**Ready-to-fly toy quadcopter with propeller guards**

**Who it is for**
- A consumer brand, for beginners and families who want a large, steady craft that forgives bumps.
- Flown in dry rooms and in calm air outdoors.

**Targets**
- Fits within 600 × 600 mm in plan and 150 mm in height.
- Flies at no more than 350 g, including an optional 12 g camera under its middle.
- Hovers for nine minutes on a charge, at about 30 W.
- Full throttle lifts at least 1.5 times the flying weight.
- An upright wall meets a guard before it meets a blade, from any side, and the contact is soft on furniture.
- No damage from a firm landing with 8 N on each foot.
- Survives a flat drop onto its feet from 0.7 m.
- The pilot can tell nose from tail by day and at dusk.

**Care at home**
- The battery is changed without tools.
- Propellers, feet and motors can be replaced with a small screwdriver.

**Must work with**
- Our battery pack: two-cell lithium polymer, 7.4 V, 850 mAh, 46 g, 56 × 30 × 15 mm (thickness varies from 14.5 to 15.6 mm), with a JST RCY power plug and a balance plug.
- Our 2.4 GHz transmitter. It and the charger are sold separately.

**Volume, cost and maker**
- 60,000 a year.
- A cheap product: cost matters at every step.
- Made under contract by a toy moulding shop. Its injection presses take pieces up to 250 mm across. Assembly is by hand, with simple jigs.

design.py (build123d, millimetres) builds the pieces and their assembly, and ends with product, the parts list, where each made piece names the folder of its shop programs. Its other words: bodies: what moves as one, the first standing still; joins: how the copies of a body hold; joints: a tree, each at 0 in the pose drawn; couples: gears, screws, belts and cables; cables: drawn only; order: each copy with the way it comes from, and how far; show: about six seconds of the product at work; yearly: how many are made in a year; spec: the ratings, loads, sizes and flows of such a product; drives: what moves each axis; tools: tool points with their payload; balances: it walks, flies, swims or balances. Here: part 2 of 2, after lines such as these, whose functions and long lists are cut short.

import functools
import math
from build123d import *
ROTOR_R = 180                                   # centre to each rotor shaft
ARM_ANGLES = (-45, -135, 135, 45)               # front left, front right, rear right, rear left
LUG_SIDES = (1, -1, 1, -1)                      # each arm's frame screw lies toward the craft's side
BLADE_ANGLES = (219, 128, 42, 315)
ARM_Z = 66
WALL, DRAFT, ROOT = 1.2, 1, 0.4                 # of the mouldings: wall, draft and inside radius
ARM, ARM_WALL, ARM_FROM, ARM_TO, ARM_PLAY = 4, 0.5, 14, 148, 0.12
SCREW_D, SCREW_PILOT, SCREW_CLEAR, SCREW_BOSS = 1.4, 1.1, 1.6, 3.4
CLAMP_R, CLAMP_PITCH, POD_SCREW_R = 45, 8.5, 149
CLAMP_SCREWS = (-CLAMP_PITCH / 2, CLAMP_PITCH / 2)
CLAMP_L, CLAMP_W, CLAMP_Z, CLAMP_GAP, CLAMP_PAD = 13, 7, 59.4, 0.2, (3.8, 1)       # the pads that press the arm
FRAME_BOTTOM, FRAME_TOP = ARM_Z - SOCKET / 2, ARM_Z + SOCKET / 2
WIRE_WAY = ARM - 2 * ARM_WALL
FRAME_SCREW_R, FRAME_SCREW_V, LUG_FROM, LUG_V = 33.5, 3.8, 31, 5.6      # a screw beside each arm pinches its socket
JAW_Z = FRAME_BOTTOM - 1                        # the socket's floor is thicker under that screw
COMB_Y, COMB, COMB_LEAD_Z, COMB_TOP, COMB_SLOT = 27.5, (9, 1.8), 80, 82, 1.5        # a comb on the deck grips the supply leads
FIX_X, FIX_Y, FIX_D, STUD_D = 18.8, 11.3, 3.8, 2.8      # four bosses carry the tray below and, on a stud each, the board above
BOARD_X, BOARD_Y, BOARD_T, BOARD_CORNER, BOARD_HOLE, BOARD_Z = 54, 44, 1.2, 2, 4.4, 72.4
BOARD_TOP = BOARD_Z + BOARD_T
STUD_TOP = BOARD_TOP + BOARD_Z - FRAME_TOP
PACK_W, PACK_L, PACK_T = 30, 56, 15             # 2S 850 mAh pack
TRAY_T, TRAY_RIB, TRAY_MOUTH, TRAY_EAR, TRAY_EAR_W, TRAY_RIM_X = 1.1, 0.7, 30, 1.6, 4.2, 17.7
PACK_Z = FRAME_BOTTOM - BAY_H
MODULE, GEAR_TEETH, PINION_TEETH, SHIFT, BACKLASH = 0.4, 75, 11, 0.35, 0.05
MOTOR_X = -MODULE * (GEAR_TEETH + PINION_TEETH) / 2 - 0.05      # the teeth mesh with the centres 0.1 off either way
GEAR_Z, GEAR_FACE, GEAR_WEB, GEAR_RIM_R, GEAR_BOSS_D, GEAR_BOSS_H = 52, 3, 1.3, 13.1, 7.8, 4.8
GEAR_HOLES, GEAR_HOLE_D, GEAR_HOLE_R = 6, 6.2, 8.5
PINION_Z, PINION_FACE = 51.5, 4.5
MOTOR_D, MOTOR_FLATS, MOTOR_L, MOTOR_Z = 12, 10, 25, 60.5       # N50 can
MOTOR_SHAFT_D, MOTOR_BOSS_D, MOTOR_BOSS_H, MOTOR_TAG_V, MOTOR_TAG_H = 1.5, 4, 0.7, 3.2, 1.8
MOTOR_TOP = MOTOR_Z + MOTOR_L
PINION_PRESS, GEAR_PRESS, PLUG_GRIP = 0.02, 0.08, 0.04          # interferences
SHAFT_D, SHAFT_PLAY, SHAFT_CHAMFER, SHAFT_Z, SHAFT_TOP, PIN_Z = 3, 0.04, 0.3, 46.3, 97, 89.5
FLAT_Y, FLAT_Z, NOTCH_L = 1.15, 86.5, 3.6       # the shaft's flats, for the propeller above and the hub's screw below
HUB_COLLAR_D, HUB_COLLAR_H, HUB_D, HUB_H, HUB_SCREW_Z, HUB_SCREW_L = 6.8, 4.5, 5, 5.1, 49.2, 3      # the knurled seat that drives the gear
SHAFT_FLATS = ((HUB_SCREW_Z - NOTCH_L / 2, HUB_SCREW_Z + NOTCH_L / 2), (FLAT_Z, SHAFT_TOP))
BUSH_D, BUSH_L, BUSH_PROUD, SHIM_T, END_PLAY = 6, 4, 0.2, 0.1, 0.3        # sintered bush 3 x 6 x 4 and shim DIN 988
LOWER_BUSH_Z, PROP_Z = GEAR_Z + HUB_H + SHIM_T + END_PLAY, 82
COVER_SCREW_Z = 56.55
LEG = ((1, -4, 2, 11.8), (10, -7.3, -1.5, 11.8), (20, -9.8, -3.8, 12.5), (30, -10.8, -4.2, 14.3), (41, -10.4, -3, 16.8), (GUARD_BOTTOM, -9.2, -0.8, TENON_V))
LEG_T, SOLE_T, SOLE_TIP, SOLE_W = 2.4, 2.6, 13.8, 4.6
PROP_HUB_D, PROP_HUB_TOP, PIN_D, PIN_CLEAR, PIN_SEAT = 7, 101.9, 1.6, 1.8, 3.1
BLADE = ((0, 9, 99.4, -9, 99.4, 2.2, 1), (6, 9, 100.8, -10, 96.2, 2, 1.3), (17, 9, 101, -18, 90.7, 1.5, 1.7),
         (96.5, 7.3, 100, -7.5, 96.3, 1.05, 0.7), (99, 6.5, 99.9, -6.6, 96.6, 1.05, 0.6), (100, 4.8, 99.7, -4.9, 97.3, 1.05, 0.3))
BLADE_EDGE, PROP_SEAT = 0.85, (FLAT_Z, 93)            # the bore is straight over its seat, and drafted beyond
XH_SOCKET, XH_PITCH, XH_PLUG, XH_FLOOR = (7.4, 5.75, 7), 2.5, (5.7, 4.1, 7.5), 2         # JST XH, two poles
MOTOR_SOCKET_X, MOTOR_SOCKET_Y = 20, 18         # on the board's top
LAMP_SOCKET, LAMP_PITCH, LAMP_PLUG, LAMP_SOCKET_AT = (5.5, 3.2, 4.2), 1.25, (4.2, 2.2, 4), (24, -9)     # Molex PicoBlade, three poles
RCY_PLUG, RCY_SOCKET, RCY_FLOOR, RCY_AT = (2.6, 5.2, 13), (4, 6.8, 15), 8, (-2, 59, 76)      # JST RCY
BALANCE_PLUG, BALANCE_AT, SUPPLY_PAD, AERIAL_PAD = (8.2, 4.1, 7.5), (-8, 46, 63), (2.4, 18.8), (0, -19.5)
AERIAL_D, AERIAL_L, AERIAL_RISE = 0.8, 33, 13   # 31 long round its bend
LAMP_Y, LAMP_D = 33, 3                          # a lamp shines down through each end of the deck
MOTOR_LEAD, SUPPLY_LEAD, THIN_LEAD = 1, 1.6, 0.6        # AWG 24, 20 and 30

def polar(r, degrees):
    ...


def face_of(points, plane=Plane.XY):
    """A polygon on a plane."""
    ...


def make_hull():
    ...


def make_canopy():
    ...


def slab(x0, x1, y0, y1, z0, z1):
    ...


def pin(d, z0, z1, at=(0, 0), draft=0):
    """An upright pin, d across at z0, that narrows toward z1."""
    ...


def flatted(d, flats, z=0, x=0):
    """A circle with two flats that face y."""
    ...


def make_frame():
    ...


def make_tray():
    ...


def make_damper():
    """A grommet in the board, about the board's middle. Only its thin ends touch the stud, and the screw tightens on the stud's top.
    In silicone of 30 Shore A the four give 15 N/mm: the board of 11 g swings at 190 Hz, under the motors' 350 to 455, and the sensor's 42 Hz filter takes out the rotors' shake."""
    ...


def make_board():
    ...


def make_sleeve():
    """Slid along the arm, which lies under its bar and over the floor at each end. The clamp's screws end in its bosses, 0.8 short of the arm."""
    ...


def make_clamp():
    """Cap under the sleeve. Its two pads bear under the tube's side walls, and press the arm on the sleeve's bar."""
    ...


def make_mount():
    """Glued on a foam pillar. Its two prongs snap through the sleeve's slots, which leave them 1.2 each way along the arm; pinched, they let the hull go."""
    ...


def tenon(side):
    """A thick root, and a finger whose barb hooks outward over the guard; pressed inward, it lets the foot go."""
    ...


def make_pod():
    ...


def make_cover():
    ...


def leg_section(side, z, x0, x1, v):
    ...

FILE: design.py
def sole_outline(inset, heel):
    """The sole's U, so much inside its outer edge, closed across its heel."""
    half, tip = LEG[0][3] + LEG_T / 2 + 0.2 - inset, SOLE_TIP - 1.4 * inset
    nose = [(tip - 10, half - 0.15), (tip - 1, half - 0.4), (tip + 1.45, 0.55 * half)]
    corners = [(tip - 10, 0.15 - half), (heel, -half), (heel, half), nose[0]]
    return Face(Wire([Edge.make_bezier(*nose, *((x, -y) for x, y in nose[::-1])), *(Edge.make_line(p, q) for p, q in zip(corners, corners[1:]))]))


def sole_wedge():
    """The sole thins toward its tip."""
    heel = LEG[0][1] - 0.3
    return Solid.extrude(face_of([(heel, 0), (SOLE_TIP + 1, 0.25), (SOLE_TIP + 1, SOLE_T - 0.5), (heel, SOLE_T)], Plane.XZ.offset(-20)), (0, -40, 0))


def make_foot():
    heel = LEG[0][1]
    with BuildPart() as foot:
        extrude(sole_outline(0, heel - 1), SOLE_T, dir=(0, 0, 1))
        extrude(sole_outline(SOLE_W - 1.4, heel - 2), SOLE_T, dir=(0, 0, 1), mode=Mode.SUBTRACT)
        add(sole_wedge(), mode=Mode.INTERSECT)
        for side in (1, -1):
            add(Solid.make_loft([leg_section(side, *row) for row in LEG]))
            add(tenon(side))
    return foot.part


def blade_rows():
    """Sections from tip to tip: x, the edge toward +y, the edge toward -y, thickness, camber."""
    return [(-r, (-ty, tz), (-ly, lz), t, c) for r, ly, lz, ty, tz, t, c in BLADE[:0:-1]] + [(r, (ly, lz), (ty, tz), t, c) for r, ly, lz, ty, tz, t, c in BLADE]


def blade_section(x, a, b, thick, camber):
    at = lambda p, up: Vector(x, p[0], p[1] + up)
    mid, e = ((a[0] + b[0]) / 2, (a[1] + b[1]) / 2 + camber), BLADE_EDGE / 2
    return Wire([Edge.make_three_point_arc(at(a, e), at(mid, thick / 2), at(b, e)), Edge.make_line(at(b, e), at(b, -e)),
                 Edge.make_three_point_arc(at(b, -e), at(mid, -thick / 2), at(a, -e)), Edge.make_line(at(a, -e), at(a, e))])


def prop_cross_hole():
    """The screw's hole and its flat seat, from +y."""
    toward = lambda y: Plane((0, y, PIN_Z), z_dir=(0, 1, 0))
    return Solid.make_cylinder(PIN_CLEAR / 2, 10, toward(-4.5)).fuse(Solid.make_cylinder(1.75, 3, toward(PIN_SEAT)))


@functools.cache
def make_propeller_ccw():
    """Turns anticlockwise, seen from above."""
    with BuildPart() as prop:
        add(Solid.make_loft([blade_section(*row) for row in blade_rows()], ruled=True))
        add([pin(PROP_HUB_D + 0.3, BLADE[0][2] + 1, PROP_Z, draft=0.6), pin(PROP_HUB_D + 0.3, BLADE[0][2] + 1, PROP_HUB_TOP, draft=8)])
        # The seat has a flat, which clocks it on the shaft and stops on the shaft's shoulder
        seat = pin(SHAFT_D, *PROP_SEAT).cut(slab(-SHAFT_D, SHAFT_D, FLAT_Y + SHAFT_PLAY / 2, SHAFT_D, *PROP_SEAT))
        add([pin(SHAFT_D, PROP_SEAT[0], PROP_Z, draft=-0.6), seat, pin(SHAFT_D, PROP_SEAT[1], PROP_HUB_TOP, draft=-0.6),
             pin(SHAFT_D + 0.7, PROP_Z, PROP_Z + 0.4, draft=45), prop_cross_hole()], mode=Mode.SUBTRACT)
    return prop.part


def make_propeller_cw():
    with BuildPart() as prop:
        add(make_propeller_ccw())
        mirror(about=Plane.YZ, mode=Mode.REPLACE)
    return prop.part


def gear_outline(teeth, shift):
    """Involute teeth of 20 degrees, one of them on +x."""
    pitch, angle = MODULE * teeth / 2, math.radians(20)
    base, root, tip = pitch * math.cos(angle), pitch - MODULE * (1.25 - shift), pitch + MODULE * (1 + shift)
    involute = lambda a: math.tan(a) - a
    thick = MODULE * (math.pi / 2 + 2 * shift * math.tan(angle)) - BACKLASH
    half = lambda r: math.degrees(thick / (2 * pitch) + involute(angle) - involute(math.acos(min(base / r, 1))))
    start, edges = max(base, root), []
    for k in range(teeth):
        at = lambda r, side, turn=360 * k / teeth: Vector(*polar(r, turn + side * half(r)))
        for side in (-1, 1):
            edges.append(Edge.make_three_point_arc(at(start, side), at((start + tip) / 2, side), at(tip, side)))
            if start > root:
                edges.append(Edge.make_line(at(root, side), at(start, side)))
        edges.append(Edge.make_three_point_arc(at(tip, -1), at(tip, 0), at(tip, 1)))
        edges.append(Edge.make_three_point_arc(at(root, 1), at(root, 0, 360 * (k + 0.5) / teeth), at(root, -1, 360 * (k + 1) / teeth)))
    return Face(Wire(edges))


def make_main_gear():
    with BuildPart() as gear:
        extrude(gear_outline(GEAR_TEETH, -SHIFT), GEAR_FACE, dir=(0, 0, 1))
        add(pin(2 * GEAR_RIM_R, GEAR_FACE, GEAR_WEB, draft=3), mode=Mode.SUBTRACT)
        add(pin(GEAR_BOSS_D, GEAR_WEB, GEAR_BOSS_H, draft=DRAFT))
        fillet(gear.edges().filter_by_position(Axis.Z, GEAR_WEB - 0.01, GEAR_WEB + 0.01), ROOT)
        with PolarLocations(GEAR_HOLE_R, GEAR_HOLES):
            Cylinder(GEAR_HOLE_D / 2, 2 * GEAR_FACE, mode=Mode.SUBTRACT)
        add(pin(HUB_D, 0, GEAR_BOSS_H), mode=Mode.SUBTRACT)
    return gear.part


def make_gear_hub():
    """Its origin is on the shoulder that carries the gear. It slides on the shaft, and its screw locks it where the end play is right."""
    with BuildPart() as hub:
        with BuildSketch(Plane.XZ):
            bore, collar, seat = SHAFT_D / 2, HUB_COLLAR_D / 2, (HUB_D + GEAR_PRESS) / 2
            Polygon((bore, -HUB_COLLAR_H), (collar, -HUB_COLLAR_H), (collar, 0), (seat, 0), (seat, HUB_H - 0.3), (seat - 0.3, HUB_H), (bore + 0.2, HUB_H), (bore, HUB_H - 0.2), align=None)
        revolve(axis=Axis.Z)
        with Locations((0, collar, HUB_SCREW_Z - GEAR_Z)):
            Cylinder(PIN_D / 2, HUB_COLLAR_D, rotation=(90, 0, 0), mode=Mode.SUBTRACT)
    return hub.part


def make_shaft():
    """A plain rod, from its lower end, with two flats toward +y; tapped M1.6 across for the propeller."""
    with BuildPart() as shaft:
        add(pin(SHAFT_D - SHAFT_PLAY, 0, SHAFT_TOP - SHAFT_Z))
        chamfer(shaft.edges().filter_by(GeomType.CIRCLE), SHAFT_CHAMFER)
        add([slab(-SHAFT_D, SHAFT_D, FLAT_Y, SHAFT_D, z0 - SHAFT_Z, z1 - SHAFT_Z) for z0, z1 in SHAFT_FLATS], mode=Mode.SUBTRACT)
        with Locations((0, 0, PIN_Z - SHAFT_Z)):
            Cylinder(PIN_D / 2, 2 * SHAFT_D, rotation=(90, 0, 0), mode=Mode.SUBTRACT)
    return shaft.part


# ---- Bought parts
def make_arm():
    """A cut length of pultruded carbon tube, along x from its inner end. Nothing crosses it.
    With the frame it is the landing spring; it lies deep in the frame's socket, since a short one would split it in a drop."""
    with BuildPart() as arm:
        with BuildSketch(Plane.YZ):
            Rectangle(ARM, ARM)
            Rectangle(WIRE_WAY, WIRE_WAY, mode=Mode.SUBTRACT)
        extrude(amount=ARM_TO - ARM_FROM)
    return arm.part


def make_pinion():
    with BuildPart() as pinion:
        extrude(gear_outline(PINION_TEETH, SHIFT), PINION_FACE, dir=(0, 0, 1))
        add(pin(MOTOR_SHAFT_D - PINION_PRESS, 0, PINION_FACE), mode=Mode.SUBTRACT)
        add(pin(MOTOR_SHAFT_D + 0.4, PINION_FACE, PINION_FACE - 0.3, draft=45), mode=Mode.SUBTRACT)
    return pinion.part


def make_bush():
    with BuildPart() as bush:
        with BuildSketch():
            Circle(BUSH_D / 2)
            Circle(SHAFT_D / 2, mode=Mode.SUBTRACT)
        extrude(amount=BUSH_L)
        chamfer(bush.edges().filter_by(GeomType.CIRCLE), 0.2)
    return bush.part


def make_shim():
    """Lift presses the hub on the lower bush through it."""
    with BuildPart() as shim:
        with BuildSketch():
            Circle(BUSH_D / 2)
            Circle(SHAFT_D / 2, mode=Mode.SUBTRACT)
        extrude(amount=SHIM_T)
    return shim.part


def make_motor():
    """The can, from its front face; the shaft points down."""
    with BuildPart() as motor:
        extrude(flatted(MOTOR_D, MOTOR_FLATS), MOTOR_L, dir=(0, 0, 1))
        add([pin(MOTOR_BOSS_D, 0, -MOTOR_BOSS_H), pin(MOTOR_BOSS_D, MOTOR_L, MOTOR_L + MOTOR_BOSS_H)])
        with Locations((0, MOTOR_TAG_V, MOTOR_L), (0, -MOTOR_TAG_V, MOTOR_L)):
            Box(1.5, 0.3, MOTOR_TAG_H, align=(Align.CENTER, Align.CENTER, Align.MIN))
        with Locations((1.4, MOTOR_FLATS / 2, MOTOR_L - 5.5), (1.4, -MOTOR_FLATS / 2, MOTOR_L - 5.5)):
            Cylinder(1.2, 2, rotation=(90, 0, 0), mode=Mode.SUBTRACT)       # vents
        add(pin(MOTOR_SHAFT_D + 0.06, -MOTOR_BOSS_H, MOTOR_L - 2), mode=Mode.SUBTRACT)
    return motor.part


def make_armature():
    with BuildPart() as armature:
        add(pin(MOTOR_SHAFT_D, PINION_Z - MOTOR_Z, MOTOR_L - 2.1))
    return armature.part


def make_screw(length, d=SCREW_D, head=2.7, high=1.15, point=1.1):
    """Pan head with a cross recess."""
    with BuildPart() as screw:
        with BuildSketch(Plane.XZ):
            Polygon((0, -length), (max(d / 2 - point / 2, 0.15), -length), (d / 2, point - length), (d / 2, 0), (head / 2, 0), (head / 2, high), (0, high), align=None)
        revolve(axis=Axis.Z)
        fillet(screw.edges().sort_by(Axis.Z)[-1], high / 2)
        with Locations((0, 0, high)):
            Box(0.55 * head, 0.35, high, mode=Mode.SUBTRACT)
            Box(0.35, 0.55 * head, high, mode=Mode.SUBTRACT)
    return screw.part


def make_flange_screw(length, flange=5, thick=0.4):
    """The same, with a washer formed under its head."""
    with BuildPart() as screw:
        add([make_screw(length), pin(flange, 0, thick)])
    return screw.part


def make_block(size, edge=0.3):
    """The battery, standing on z = 0."""
    with BuildPart() as block:
        Box(*size, align=(Align.CENTER, Align.CENTER, Align.MIN))
        fillet(block.edges().filter_by(Axis.Y), edge)
    return block.part


def make_socket(size, plug, floor):
    """A shrouded socket that is keyed to its plug."""
    with BuildPart() as socket:
        Box(*size, align=(Align.CENTER, Align.CENTER, Align.MIN))
        with Locations((0, 0, floor)):
            Box(*plug, align=(Align.CENTER, Align.CENTER, Align.MIN), mode=Mode.SUBTRACT)
        with Locations((0, size[1] / 2, floor)):
            Box(1, size[1], size[2], align=(Align.CENTER, Align.CENTER, Align.MIN), mode=Mode.SUBTRACT)
    return socket.part


def make_plug(size, key):
    with BuildPart() as plug:
        Box(size[0] + PLUG_GRIP, *size[1:], align=(Align.CENTER, Align.CENTER, Align.MIN))
        with Locations((0, size[1] / 2, 0)):
            Box(0.9, 2 * key, size[2], align=(Align.CENTER, Align.CENTER, Align.MIN))
    return plug.part


def make_lamp():
    """LED 3, with its flange on z = 0."""
    with BuildPart() as lamp:
        add([pin(3.8, 0, 1), pin(3, 1, 3.7), Solid.make_sphere(1.5).moved(Pos(0, 0, 3.7))])
        with GridLocations(2.5, 0, 2, 1):
            Box(0.5, 0.5, 4, align=(Align.CENTER, Align.CENTER, Align.MAX))
    return lamp.part


def make_aerial():
    """A quarter wave of stiff wire, up from its pad and forward under the hump."""
    with BuildPart() as aerial:
        with BuildLine(Plane.YZ):
            FilletPolyline((0, 0), (0, AERIAL_RISE), (AERIAL_RISE - AERIAL_L, AERIAL_RISE), radius=5)
        with BuildSketch():
            Circle(AERIAL_D / 2)
        sweep()
    return aerial.part


ARMS = [Rot(0, 0, angle) for angle in ARM_ANGLES]
PODS = [arm * Pos(ROTOR_R, 0, 0) for arm in ARMS]
ROTORS = [Pos(pod.position) * Rot(0, 0, angle) for pod, angle in zip(PODS, BLADE_ANGLES)]
CORNERS = [(math.copysign(1, pod.position.X), math.copysign(1, pod.position.Y)) for pod in PODS]
HEAD_DOWN = Rot(180, 0, 0)
MOTOR_SOCKETS = [Pos(x * MOTOR_SOCKET_X, y * MOTOR_SOCKET_Y, BOARD_TOP) * Rot(0, 0, 180 if x > 0 else 0) for x, y in CORNERS]      # pole 1 lies outward
LAMP_PLACE = Pos(*LAMP_SOCKET_AT, BOARD_Z) * Rot(0, 0, 90) * HEAD_DOWN
RCY_PLACE = Pos(*RCY_AT) * Rot(0, 90, 0)

if __name__ == "__main__":
    arm, sleeve, mount, clamp, pod, cover, foot = make_arm(), make_sleeve(), make_mount(), make_clamp(), make_pod(), make_cover(), make_foot()
    motor, armature, pinion, gear, hub, shaft, bush = make_motor(), make_armature(), make_pinion(), make_main_gear(), make_gear_hub(), make_shaft(), make_bush()
    cw, ccw, damper, lamp = make_propeller_cw(), make_propeller_ccw(), make_damper(), make_lamp()
    long_screw, short_screw, board_screw, shim = make_screw(7), make_screw(5), make_flange_screw(5), make_shim()
    prop_screw, hub_screw = (make_screw(length, PIN_D, 3.2, 1.3, 0.2) for length in (6, HUB_SCREW_L))
    xh_socket, xh_plug = make_socket(XH_SOCKET, XH_PLUG, XH_FLOOR), make_plug(XH_PLUG, 0.6)
    assembly = Compound(children=[
        make_frame(),  # Centre frame-1
        make_hull(),  # Hull-1
        make_canopy(),  # Canopy-1
        make_tray(),  # Battery tray-1
        Pos(0, 0, PACK_Z) * make_block((PACK_W, PACK_L, PACK_T), 2.5),  # Battery-1
        Pos(0, 0, BOARD_Z) * make_board(),  # Flight board-1
        *[Pos(x * FIX_X, y * FIX_Y, BOARD_Z + BOARD_T / 2) * damper for x, y in CORNERS],  # Board damper
        *[Pos(x * FIX_X, y * FIX_Y, STUD_TOP) * board_screw for x, y in CORNERS],  # Board screw
        *[Pos(x * FIX_X, y * FIX_Y, FRAME_BOTTOM - TRAY_EAR) * HEAD_DOWN * short_screw for x, y in CORNERS],  # Tray screw
        *[place * xh_socket for place in MOTOR_SOCKETS],  # Motor socket
        *[place * Pos(0, 0, XH_FLOOR) * xh_plug for place in MOTOR_SOCKETS],  # Motor plug
        LAMP_PLACE * make_socket(LAMP_SOCKET, LAMP_PLUG, 1),  # Lamp socket-1
        LAMP_PLACE * Pos(0, 0, 1) * make_plug(LAMP_PLUG, 0.4),  # Lamp plug-1
        Pos(0, -LAMP_Y, FRAME_TOP + 1) * HEAD_DOWN * lamp,  # Nose lamp-1
        Pos(0, LAMP_Y, FRAME_TOP + 1) * HEAD_DOWN * lamp,  # Tail lamp-1
        Pos(*AERIAL_PAD, BOARD_TOP) * make_aerial(),  # Aerial-1
        RCY_PLACE * Pos(0, 0, -RCY_FLOOR) * make_socket(RCY_SOCKET, RCY_PLUG, RCY_FLOOR),  # Supply socket-1
        RCY_PLACE * make_plug(RCY_PLUG, 0.5),  # Battery plug-1
        Pos(*BALANCE_AT) * make_plug(BALANCE_PLUG, 0.6),  # Balance plug-1
        *[place * Pos(ARM_FROM, 0, ARM_Z) * arm for place in ARMS],  # Arm
        *[place * Pos(FRAME_SCREW_R, side * FRAME_SCREW_V, JAW_Z) * HEAD_DOWN * long_screw for place, side in zip(ARMS, LUG_SIDES)],  # Frame screw
        *[place * Pos(CLAMP_R, 0, 0) * sleeve for place in ARMS],  # Arm sleeve
        *[place * Pos(CLAMP_R, 0, 0) * mount for place in ARMS],  # Hull mount
        *[place * Pos(CLAMP_R, 0, 0) * clamp for place in ARMS],  # Arm clamp
        *[place * Pos(CLAMP_R + x, 0, CLAMP_Z - WALL) * HEAD_DOWN * short_screw for place in ARMS for x in CLAMP_SCREWS],  # Clamp screw
        *[place * pod for place in PODS],  # Pod
        *[place * cover for place in PODS],  # Motor cover
        *[place * Pos(POD_SCREW_R, 0, COVER_SCREW_Z) * HEAD_DOWN * short_screw for place in ARMS],  # Pod screw
        *[place * foot for place in PODS],  # Foot
        *[place * Pos(0, 0, LOWER_BUSH_Z) * bush for place in PODS],  # Lower bush
        *[place * Pos(0, 0, PROP_Z - BUSH_L) * bush for place in PODS],  # Upper bush
        *[place * Pos(MOTOR_X, 0, MOTOR_Z) * motor for place in PODS],  # Motor
        *[place * Pos(MOTOR_X, 0, MOTOR_Z) * armature for place in PODS],  # Motor armature
        *[place * Pos(MOTOR_X, 0, PINION_Z) * pinion for place in PODS],  # Pinion
        *[place * Pos(0, 0, GEAR_Z) * gear for place in PODS],  # Main gear
        *[place * Pos(0, 0, GEAR_Z) * hub for place in ROTORS],  # Gear hub
        *[place * Pos(0, FLAT_Y + HUB_SCREW_L, HUB_SCREW_Z) * Rot(-90, 0, 0) * hub_screw for place in ROTORS],  # Hub screw
        *[place * Pos(0, 0, GEAR_Z + HUB_H) * shim for place in PODS],  # Thrust shim
        *[place * Pos(0, 0, SHAFT_Z) * shaft for place in ROTORS],  # Rotor shaft
        *[place * Pos(0, PIN_SEAT, PIN_Z) * Rot(-90, 0, 0) * prop_screw for place in ROTORS],  # Propeller screw
        ROTORS[0] * cw,  # Red propeller CW-1
        ROTORS[1] * ccw,  # Red propeller CCW-1
        ROTORS[2] * cw,  # Black propeller CW-1
        ROTORS[3] * ccw,  # Black propeller CCW-1
    ])


def placed(place, point, way):
    """A point of a cable on the airframe, and its heading there."""
    at = (place * Pos(*point)).position
    return ["airframe", [round(v, 2) for v in at], [round(v, 3) for v in ((place * Pos(Vector(point) + Vector(way))).position - at).normalized()]]


def cable(d, colour, *points):
    return {"d": d, "finish": colour + " plastic", "through": [p if p[0] == "airframe" else placed(Pos(), *p) for p in points]}


def motor_lead(n, k):
    """From its plug round the board's edge and under it, in a half turn down into the channel, along the arm, and up inside the cover to the motor's tag.
    k = 1 is the plug's pole 1. The red lead is the one on the motor's plus tag, toward its +y."""
    sx, sy = CORNERS[n]
    apart, plug_x, plug_top, under = 0.55 * MOTOR_LEAD, MOTOR_SOCKET_X + k * XH_PITCH / 2, BOARD_TOP + XH_FLOOR + XH_PLUG[2], BOARD_Z - MOTOR_LEAD
    v, edge, tag, turn = -k * sx * sy, BOARD_Y / 2 + 4.5, MOTOR_TOP + 1.2, 3.15
    near = [((plug_x, MOTOR_SOCKET_Y, plug_top), (0, 0, 1)), ((plug_x - 6, MOTOR_SOCKET_Y + 5, plug_top + 6 + k * MOTOR_LEAD), (-1, 0.7, 0)),
            ((7.5, edge + k * MOTOR_LEAD, plug_top - 1), (0, 0, -1)), ((7.5 + k * apart, edge, under + 4), (0, 0, -1)), ((8 + k * apart, edge - 4, under), (0.2, -1, 0)),
            ((9.3 + k * apart, 12, under), (0, -1, 0))]
    down = [((ARM_FROM - turn, apart * v, under), (-1, 0, 0)), ((ARM_FROM - 2 * turn, apart * v, under - turn), (0, 0, -1)), ((ARM_FROM - turn, apart * v, under - 2 * turn), (1, 0, 0))]
    along = [*down, *(((r, apart * v, ARM_Z), (1, 0, 0)) for r in (CLAMP_R, ARM_TO))]
    up = [((-26.8, apart * v, ARM_Z + 5), (0, 0, 1)), ((-26.5, 2.2 * v, tag - 4.5), (0, 0.1 * v, 1)), ((-22.2, 2.9 * v, tag), (1, 0.1 * v, 0)), ((MOTOR_X - 0.7, MOTOR_TAG_V * v, tag), (1, 0, 0))]
    return cable(MOTOR_LEAD, "red" if v > 0 else "black", *(((sx * x, sy * y, z), (sx * a, sy * b, c)) for (x, y, z), (a, b, c) in near),
                 *(placed(ARMS[n], *p) for p in along), *(placed(PODS[n], *p) for p in up))


def lamp_lead(end, k, pole, colour):
    """From the plug under the board, up past its edge, and over to a lamp's leg."""
    x, y, low, shift = LAMP_SOCKET_AT[0] + 0.35 * end * (pole == 0), LAMP_SOCKET_AT[1] + pole * LAMP_PITCH, BOARD_Z - 1 - LAMP_PLUG[2], 0.4 * k
    return cable(THIN_LEAD, colour, ((x, y, low), (0, 0, -1)), ((x + 2.7, y, low - 2.7), (1, 0, 0)), ((x + 5.4, y, low), (0, 0, 1)), ((x + 5.4, y, BOARD_TOP), (0, 0, 1)),
                 ((29.4 + shift, y + 5 * end, 78 - shift), (0, end, 0)), ((27 + shift, 23 * end, 78), (-0.6, end, 0)), ((12, (LAMP_Y + shift) * end, 78), (-1, 0, 0)),
                 ((1.25 * k + 3.5, (LAMP_Y + shift) * end, 78), (-1, 0, 0)), ((1.25 * k, LAMP_Y * end, FRAME_TOP + 5), (0, 0, -1)))


def supply_leads(k):
    """One pole: from the board to the red socket, and from the red plug to the battery."""
    colour, (x, y, z), pole = "red" if k > 0 else "black", RCY_AT, k * XH_PITCH / 2
    return [cable(SUPPLY_LEAD, colour, ((k * SUPPLY_PAD[0], SUPPLY_PAD[1], BOARD_TOP), (0, 0, 1)), *(((k * SUPPLY_PAD[0], COMB_Y + along, COMB_LEAD_Z), (0, 1, 0)) for along in (-2, 3)),
                  ((x - RCY_FLOOR - 9 + pole, y - 11, z + 4), (-0.3, 1, -0.4)), ((x - RCY_FLOOR, y - pole, z), (1, 0, 0))),
            cable(SUPPLY_LEAD, colour, ((x + RCY_PLUG[2], y - pole, z), (1, 0, 0)), ((x + RCY_PLUG[2] + 7 - pole, y - 8, z - 4), (0, -1, -0.7)),
                  ((11 - pole, 41, PACK_Z + 11), (-0.6, -1, -0.7)), ((9 - pole, PACK_L / 2, PACK_Z + 8), (0, -1, 0)))]


def balance_lead(k, colour):
    x, y, z = BALANCE_AT
    return cable(1, colour, ((x + 1.2 * k, PACK_L / 2, PACK_Z + 8), (0, 1, 0)), ((x + 1.8 * k, y - 8, PACK_Z + 8), (0, 1, 0)), ((x + XH_PITCH * k, y, z), (0, 0, 1)))


NAMES = ("front left", "front right", "rear right", "rear left")
PROPS = ("Red propeller CW-1", "Red propeller CCW-1", "Black propeller CW-1", "Black propeller CCW-1")
FOUR, UP, DOWN = range(1, 5), [0, 0, 1], [0, 0, -1]
OUTWARD = [[*polar(1, angle), 0] for angle in ARM_ANGLES]
MOTOR_NAME = "brushed DC motor N50, 10 x 12 x 25, shaft 1.5, 7.4 V 2.6 A, 41000 rpm unloaded, with AWG 24 leads and crimped XH contacts, CW seen from its shaft with red on plus"


def each(*pieces):
    return [f"{piece}-{n}" for piece in pieces for n in FOUR]


def drive_steps(n):
    inward, across = [-v for v in OUTWARD[n - 1]], [*polar(1, BLADE_ANGLES[n - 1] + 90), 0]
    return [{"put": [f"Pod-{n}"]}, {"put": [f"Lower bush-{n}"], "from": DOWN, "travel": 15}, {"put": [f"Upper bush-{n}"], "from": UP, "travel": 10},
            {"group": f"motor {n}", "steps": [{"put": [f"Motor-{n}", f"Motor armature-{n}"]}, {"put": [f"Pinion-{n}"], "from": DOWN, "travel": 10}]},
            {"put": [f"@motor {n}"], "from": UP, "travel": 35}, {"put": [f"Arm-{n}"], "from": inward, "travel": 18},
            # The motor's leads are pushed from the trough through the empty arm, one contact behind the other; cover and sleeve then slide on over them
            {"put": [f"Motor cover-{n}"], "from": inward, "travel": 160}, {"put": [f"Pod screw-{n}"], "from": DOWN, "travel": 15},
            {"put": [f"Arm sleeve-{n}"], "from": inward, "travel": 45},
            # The shaft hangs by its propeller while the gear is pushed on from below, with the shim greased on its hub, and locked on a 0.3 feeler
            {"group": f"shaft {n}", "steps": [{"put": [f"Rotor shaft-{n}"]}, {"put": [PROPS[n - 1]], "from": UP, "travel": 20}, {"put": [f"Propeller screw-{n}"], "from": across, "travel": 10}]},
            {"put": [f"@shaft {n}"], "from": UP, "travel": 50},
            {"group": f"gear {n}", "steps": [{"put": [f"Gear hub-{n}"]}, {"put": [f"Main gear-{n}"], "from": UP, "travel": 10}, {"put": [f"Thrust shim-{n}"], "from": UP, "travel": 5}]},
            {"put": [f"@gear {n}"], "from": DOWN, "travel": 15}, {"put": [f"Hub screw-{n}"], "from": across, "travel": 6},
            {"put": [f"Foot-{n}"], "from": DOWN, "travel": 15}]


product = {
    "name": "Foam-hull toy quadcopter",
    "yearly": 60000,

    "pieces": {
        "Hull": {"folder": "hull", "material": "foam", "finish": "#1e1e1e foam"},       # expanded polypropylene beads, 30 g/l, 76 g in all
        "Canopy": {"folder": "canopy", "material": "PVC", "finish": "#c4c2c4 plastic"},
        "Centre frame": {"folder": "centre_frame", "material": "PA6-GF30", "finish": "black plastic"},
        "Battery tray": {"folder": "battery_tray", "material": "ABS", "finish": "black plastic"},
        "Hull mount": {"folder": "hull_mount", "material": "ABS", "finish": "black plastic"},
        "Arm clamp": {"folder": "arm_clamp", "material": "ABS", "finish": "black plastic"},
        "Arm sleeve": {"folder": "arm_sleeve", "material": "ABS", "finish": "black plastic"},
        "Pod": {"folder": "pod", "material": "PA6-GF30", "finish": "black plastic"},
        "Motor cover": {"folder": "motor_cover", "material": "ABS", "finish": "black plastic"},
        "Foot": {"folder": "foot", "material": "PA6-GF30", "finish": "black plastic"},
        "Red propeller CW": {"folder": "propeller_cw", "material": "PP", "finish": "#f5452c plastic"},
        "Red propeller CCW": {"folder": "propeller_ccw", "material": "PP", "finish": "#f5452c plastic"},
        "Black propeller CW": {"folder": "propeller_cw", "material": "PP", "finish": "#38383a plastic"},
        "Black propeller CCW": {"folder": "propeller_ccw", "material": "PP", "finish": "#38383a plastic"},
        "Main gear": {"folder": "main_gear", "material": "acetal (POM)", "finish": "white plastic"},
        "Gear hub": {"folder": "gear_hub", "material": "brass C360", "finish": "brass",
                     "threads": [{"male": False, "d": PIN_D, "pitch": 0.35, "from": [0, HUB_COLLAR_D / 2, HUB_SCREW_Z - GEAR_Z], "to": [0, SHAFT_D / 2, HUB_SCREW_Z - GEAR_Z]}]},
        "Rotor shaft": {"folder": "rotor_shaft", "material": "stainless steel 420", "finish": "stainless steel",
                        "threads": [{"male": False, "d": PIN_D, "pitch": 0.35, "from": [0, FLAT_Y, PIN_Z - SHAFT_Z], "to": [0, -SHAFT_D / 2, PIN_Z - SHAFT_Z]}]},
        "Board damper": {"folder": "board_damper", "material": "silicone", "finish": "white rubber"},
        "Flight board": {"folder": "flight_board", "material": "FR4", "finish": "#b3261e plastic"},
        "Motor": {"bought": MOTOR_NAME, "material": "mild steel S235", "finish": "nickel", "grams": 12.5},
        "Motor armature": {"bought": MOTOR_NAME, "material": "steel C45", "finish": "steel", "grams": 0.45},      # only its shaft is drawn, and the can has the rest of its mass
        "Pinion": {"bought": "brass motor pinion, module 0.4, 11 teeth, 4.5 wide, bore 1.48 for a 1.5 shaft", "material": "brass C360", "finish": "brass", "grams": 0.6},
        "Arm": {"bought": f"pultruded carbon fibre square tube 4 x 4, bore 3 x 3, cut to {ARM_TO - ARM_FROM} and deburred", "material": "carbon fibre", "finish": "#262626 plastic", "grams": 1.46},
        "Lower bush": {"bought": "sintered bronze bush 3 x 6 x 4", "material": "sintered bronze", "finish": "bronze", "grams": 0.56},
        "Upper bush": {"bought": "sintered bronze bush 3 x 6 x 4", "material": "sintered bronze", "finish": "bronze", "grams": 0.56},
        "Thrust shim": {"bought": "shim ring DIN 988 3 x 6 x 0.1", "material": "spring steel", "finish": "steel", "grams": 0.02},
        "Battery": {"bought": "lithium polymer battery pack 2S 7.4 V 850 mAh 25C, with protection board and balance lead", "finish": "#2456b8 plastic", "grams": 46},
        "Battery plug": {"bought": "JST RCY plug, 2 poles", "material": "PA6", "finish": "red plastic", "grams": 0.5},
        "Supply socket": {"bought": "JST RCY receptacle, 2 poles", "material": "PA6", "finish": "red plastic", "grams": 0.5},
        "Balance plug": {"bought": "JST XHP-3 plug, 3 poles", "material": "PA6", "finish": "white plastic", "grams": 0.3},
        "Motor socket": {"bought": "JST B2B-XH-A board socket, 2 poles, 3 A", "material": "PA6", "finish": "white plastic", "grams": 0.25},
        "Motor plug": {"bought": "JST XHP-2 plug, 2 poles, 3 A", "material": "PA6", "finish": "white plastic", "grams": 0.2},
        "Lamp socket": {"bought": "Molex PicoBlade 53047-0310 board socket, 3 poles", "material": "PA6", "finish": "white plastic", "grams": 0.1},
        "Lamp plug": {"bought": "Molex PicoBlade 51021-0300 plug, 3 poles", "material": "PA6", "finish": "white plastic", "grams": 0.1},
        "Aerial": {"bought": "wire aerial 2.4 GHz, quarter wave, 31 mm", "material": "copper", "finish": "white plastic", "grams": 0.06},
        "Nose lamp": {"bought": "LED 3", "finish": "clear"},
        "Tail lamp": {"bought": "LED 3", "finish": "clear red"},
        "Clamp screw": {"bought": "TAPPING 1.4x5"},
        "Pod screw": {"bought": "TAPPING 1.4x5"},
        "Frame screw": {"bought": "TAPPING 1.4x7"},
        "Board screw": {"bought": "tapping screw 1.4 x 5, cross-recessed pan head with flange 5", "material": "cold-heading steel C10C", "finish": "zinc steel", "grams": 0.14,
                        "threads": [{"male": True, "d": SCREW_D, "pitch": -0.63, "from": [0, 0, 0], "to": [0, 0, -5]}]},
        "Tray screw": {"bought": "TAPPING 1.4x5"},
        "Propeller screw": {"bought": "ISO7045 M1.6x6"},        # with a locking patch on its thread
        "Hub screw": {"bought": f"ISO7045 M1.6x{HUB_SCREW_L}"},       # with a locking patch on its thread
    },
    "bodies": {"airframe": ["Centre frame-1"],
               **{f"{name} rotor": [prop, *(f"{piece}-{n}" for piece in ("Rotor shaft", "Gear hub", "Main gear", "Thrust shim", "Propeller screw", "Hub screw"))] for n, name, prop in zip(FOUR, NAMES, PROPS)},
               **{f"{name} armature": [f"Motor armature-{n}", f"Pinion-{n}"] for n, name in zip(FOUR, NAMES)}},
    # Plugs hold by their contacts' friction and come apart by hand; the red pair and the balance plug hang on their leads
    # The glue on the hull is a contact cement for bead foam; arms and motors are pressed home between crush ribs, and the frame's slit sockets are screwed shut on the arms
    "joins": [["Canopy-1", "Hull-1", "glue"], ["Battery-1", "Battery tray-1", "snap"], ["Battery plug-1", "Supply socket-1", "press"],
              ["Aerial-1", "Flight board-1", "solder"], ["Lamp socket-1", "Flight board-1", "solder"], ["Lamp plug-1", "Lamp socket-1", "press"],
              ["Nose lamp-1", "Centre frame-1", "glue"], ["Tail lamp-1", "Centre frame-1", "glue"],
              *([mount, "Hull-1", "glue"] for mount in each("Hull mount")), *([arm, "Centre frame-1", "clamp"] for arm in each("Arm")), *([socket, "Flight board-1", "solder"] for socket in each("Motor socket")),
              *([f"{a}-{n}", f"{b}-{n}", how] for n in FOUR for a, b, how in (
                  ("Foot", "Pod", "snap"), ("Arm", "Pod", "press"), ("Lower bush", "Pod", "press"), ("Upper bush", "Pod", "press"), ("Motor", "Pod", "press"), ("Motor plug", "Motor socket", "press"),
                  ("Hull mount", "Arm sleeve", "snap"), ("Pinion", "Motor armature", "press"), ("Main gear", "Gear hub", "press")))],
    "joints": [*({"name": name, "type": "hinge", "on": "airframe", "moves": f"{name} rotor", "at": list((pod * Pos(0, 0, PROP_Z)).position), "axis": UP} for name, pod in zip(NAMES, PODS)),
               *({"name": f"{name} motor", "type": "hinge", "on": "airframe", "moves": f"{name} armature", "at": list((pod * Pos(MOTOR_X, 0, MOTOR_Z)).position), "axis": UP} for name, pod in zip(NAMES, PODS))],
    "couples": [{"follows": f"{name} motor", "drive": name, "ratio": -GEAR_TEETH / PINION_TEETH, "between": [f"Pinion-{n}", f"Main gear-{n}"]} for n, name in zip(FOUR, NAMES)],
    # Each propeller lifts 0.78 N at 3060 rpm and 15 mN m in a hover, and 1.4 N at 4000 rpm and 25 mN m at full throttle; lightly loaded it passes 5000 rpm
    "drives": [{"joint": name, "by": [f"Motor-{n}", f"Motor armature-{n}"], "rated": 0.015, "peak": 0.025, "speed": 30000, "brake": False} for n, name in zip(FOUR, NAMES)],
    "tools": [{"on": "Centre frame-1", "at": [0, 0, PACK_Z - TRAY_T], "payload_kg": 0.012}],       # the optional camera hangs on the frame's four posts
    "balances": True,
    # Rails: VBAT, 7.4 V from the pack through the red plugs to pads J1 and the 12 A fuse F1, 4.3 A in a hover and 10.4 A in a burst of full throttle
    #   for the controller U2, the six-axis sensor U3 and the radio U4 with its wire aerial.
    # Motors: each lies between VBAT and its transistor (Q1 to Q4, 17 mOhm at 3 V on the gate, with diodes D1 to D4), on a pair from its socket (J2 to J5) through its arm.
    #   Pole 1 of every socket is VBAT. The four motors are one part: front left and rear right have the red lead in pole 1 and turn their rotors clockwise,
    #   seen from above; front right and rear left have the black lead there, and turn theirs anticlockwise.
    #   U2 reads each motor's current on a 20 mOhm shunt (R19 to R22) and holds it to 2.6 A. A blocked motor would draw 8 A: U2 knows it by its current
    #   for the duty given, and stops all four within 0.2 s, until the throttle has been shut.
    # Lamps: from VBAT through a resistor each and socket J6 (pole 1 tail, 2 return, 3 nose), switched by Q5. The accessory sockets J7 and J8 stay empty.
    # There are no brakes, encoders or switch: the controller also stops the motors without a signal or on a low pack, and the red plugs cut all.
    "cables": [*(motor_lead(n, k) for n in range(4) for k in (1, -1)), *supply_leads(1), *supply_leads(-1),
               *(balance_lead(k, colour) for k, colour in ((-1, "black"), (0, "blue"), (1, "red"))),
               lamp_lead(-1, 1, -1, "yellow"), lamp_lead(-1, -1, 0, "black"), lamp_lead(1, 1, 1, "red"), lamp_lead(1, -1, 0, "black")],
    # Each pair of leads goes ahead of its arm straight into the frame's channel; there its contacts click into the plug's housing, red or black in pole 1 by the rotor's hand, and it is laid out over the deck
    "order": [{"put": ["Centre frame-1"]},
              *(step for n in FOUR for step in ({"group": f"drive {n}", "steps": drive_steps(n)}, {"put": [f"@drive {n}"], "from": OUTWARD[n - 1], "travel": 30})),
              {"put": each("Frame screw"), "from": DOWN, "travel": 15}, {"put": ["Nose lamp-1", "Tail lamp-1"], "from": UP, "travel": 10},
              {"group": "board", "steps": [{"put": ["Flight board-1"]}, {"put": [*each("Motor socket"), "Aerial-1"], "from": UP, "travel": 10}, {"put": ["Lamp socket-1"], "from": DOWN, "travel": 10},
                                           {"put": each("Board damper"), "from": UP, "travel": 10}]},
              {"put": ["@board"], "from": UP, "travel": 15}, {"put": each("Board screw"), "from": UP, "travel": 15},
              {"put": each("Motor plug"), "from": UP, "travel": 12}, {"put": ["Lamp plug-1"], "from": DOWN, "travel": 15},
              {"put": ["Supply socket-1"], "from": UP, "travel": 10},
              {"put": ["Battery tray-1"], "from": DOWN, "travel": 15}, {"put": each("Tray screw"), "from": DOWN, "travel": 25},
              {"put": each("Arm clamp"), "from": DOWN, "travel": 15}, {"put": each("Clamp screw") + [f"Clamp screw-{n + 4}" for n in FOUR], "from": DOWN, "travel": 20},
              # The airframe is the jig for the mounts: they are snapped on first, and the hull is glued down on them
              {"put": each("Hull mount"), "from": UP, "travel": 15},
              {"group": "hull", "steps": [{"put": ["Hull-1"]}, {"put": ["Canopy-1"], "from": UP, "travel": 45}]}, {"put": ["@hull"], "from": UP, "travel": 45},
              {"put": ["Battery-1"], "from": [0, 1, 0], "travel": 60},
              {"put": ["Battery plug-1"], "path": [[8, 0, 0], [0, 0, -30]]}, {"put": ["Balance plug-1"], "from": DOWN, "travel": 25}],
    "show": [{"light": True, "seconds": 0.5},
             *({"move": {name: 360 * turn * hand for name, turn, hand in zip(NAMES, turns, (-1, 1, -1, 1))}, "seconds": 1.4, "steady": True}
               for turns in ((1, 1, 1, 1), (4, 4, 4, 4), (8, 6, 8, 6), (10, 8, 12, 10)))],
    "spec": {"grams": 272, "size": [528, 528, 127], "volts": 7.4, "watts": 32, "run_hours": 0.15,
             # Thrust on a full pack on each propeller, and a foot's share of a landing at 1.3 m/s
             "loads": [*({"on": prop, "newtons": 1.7, "way": UP} for prop in PROPS), {"on": "Foot-1", "newtons": 8, "way": UP}]},
}
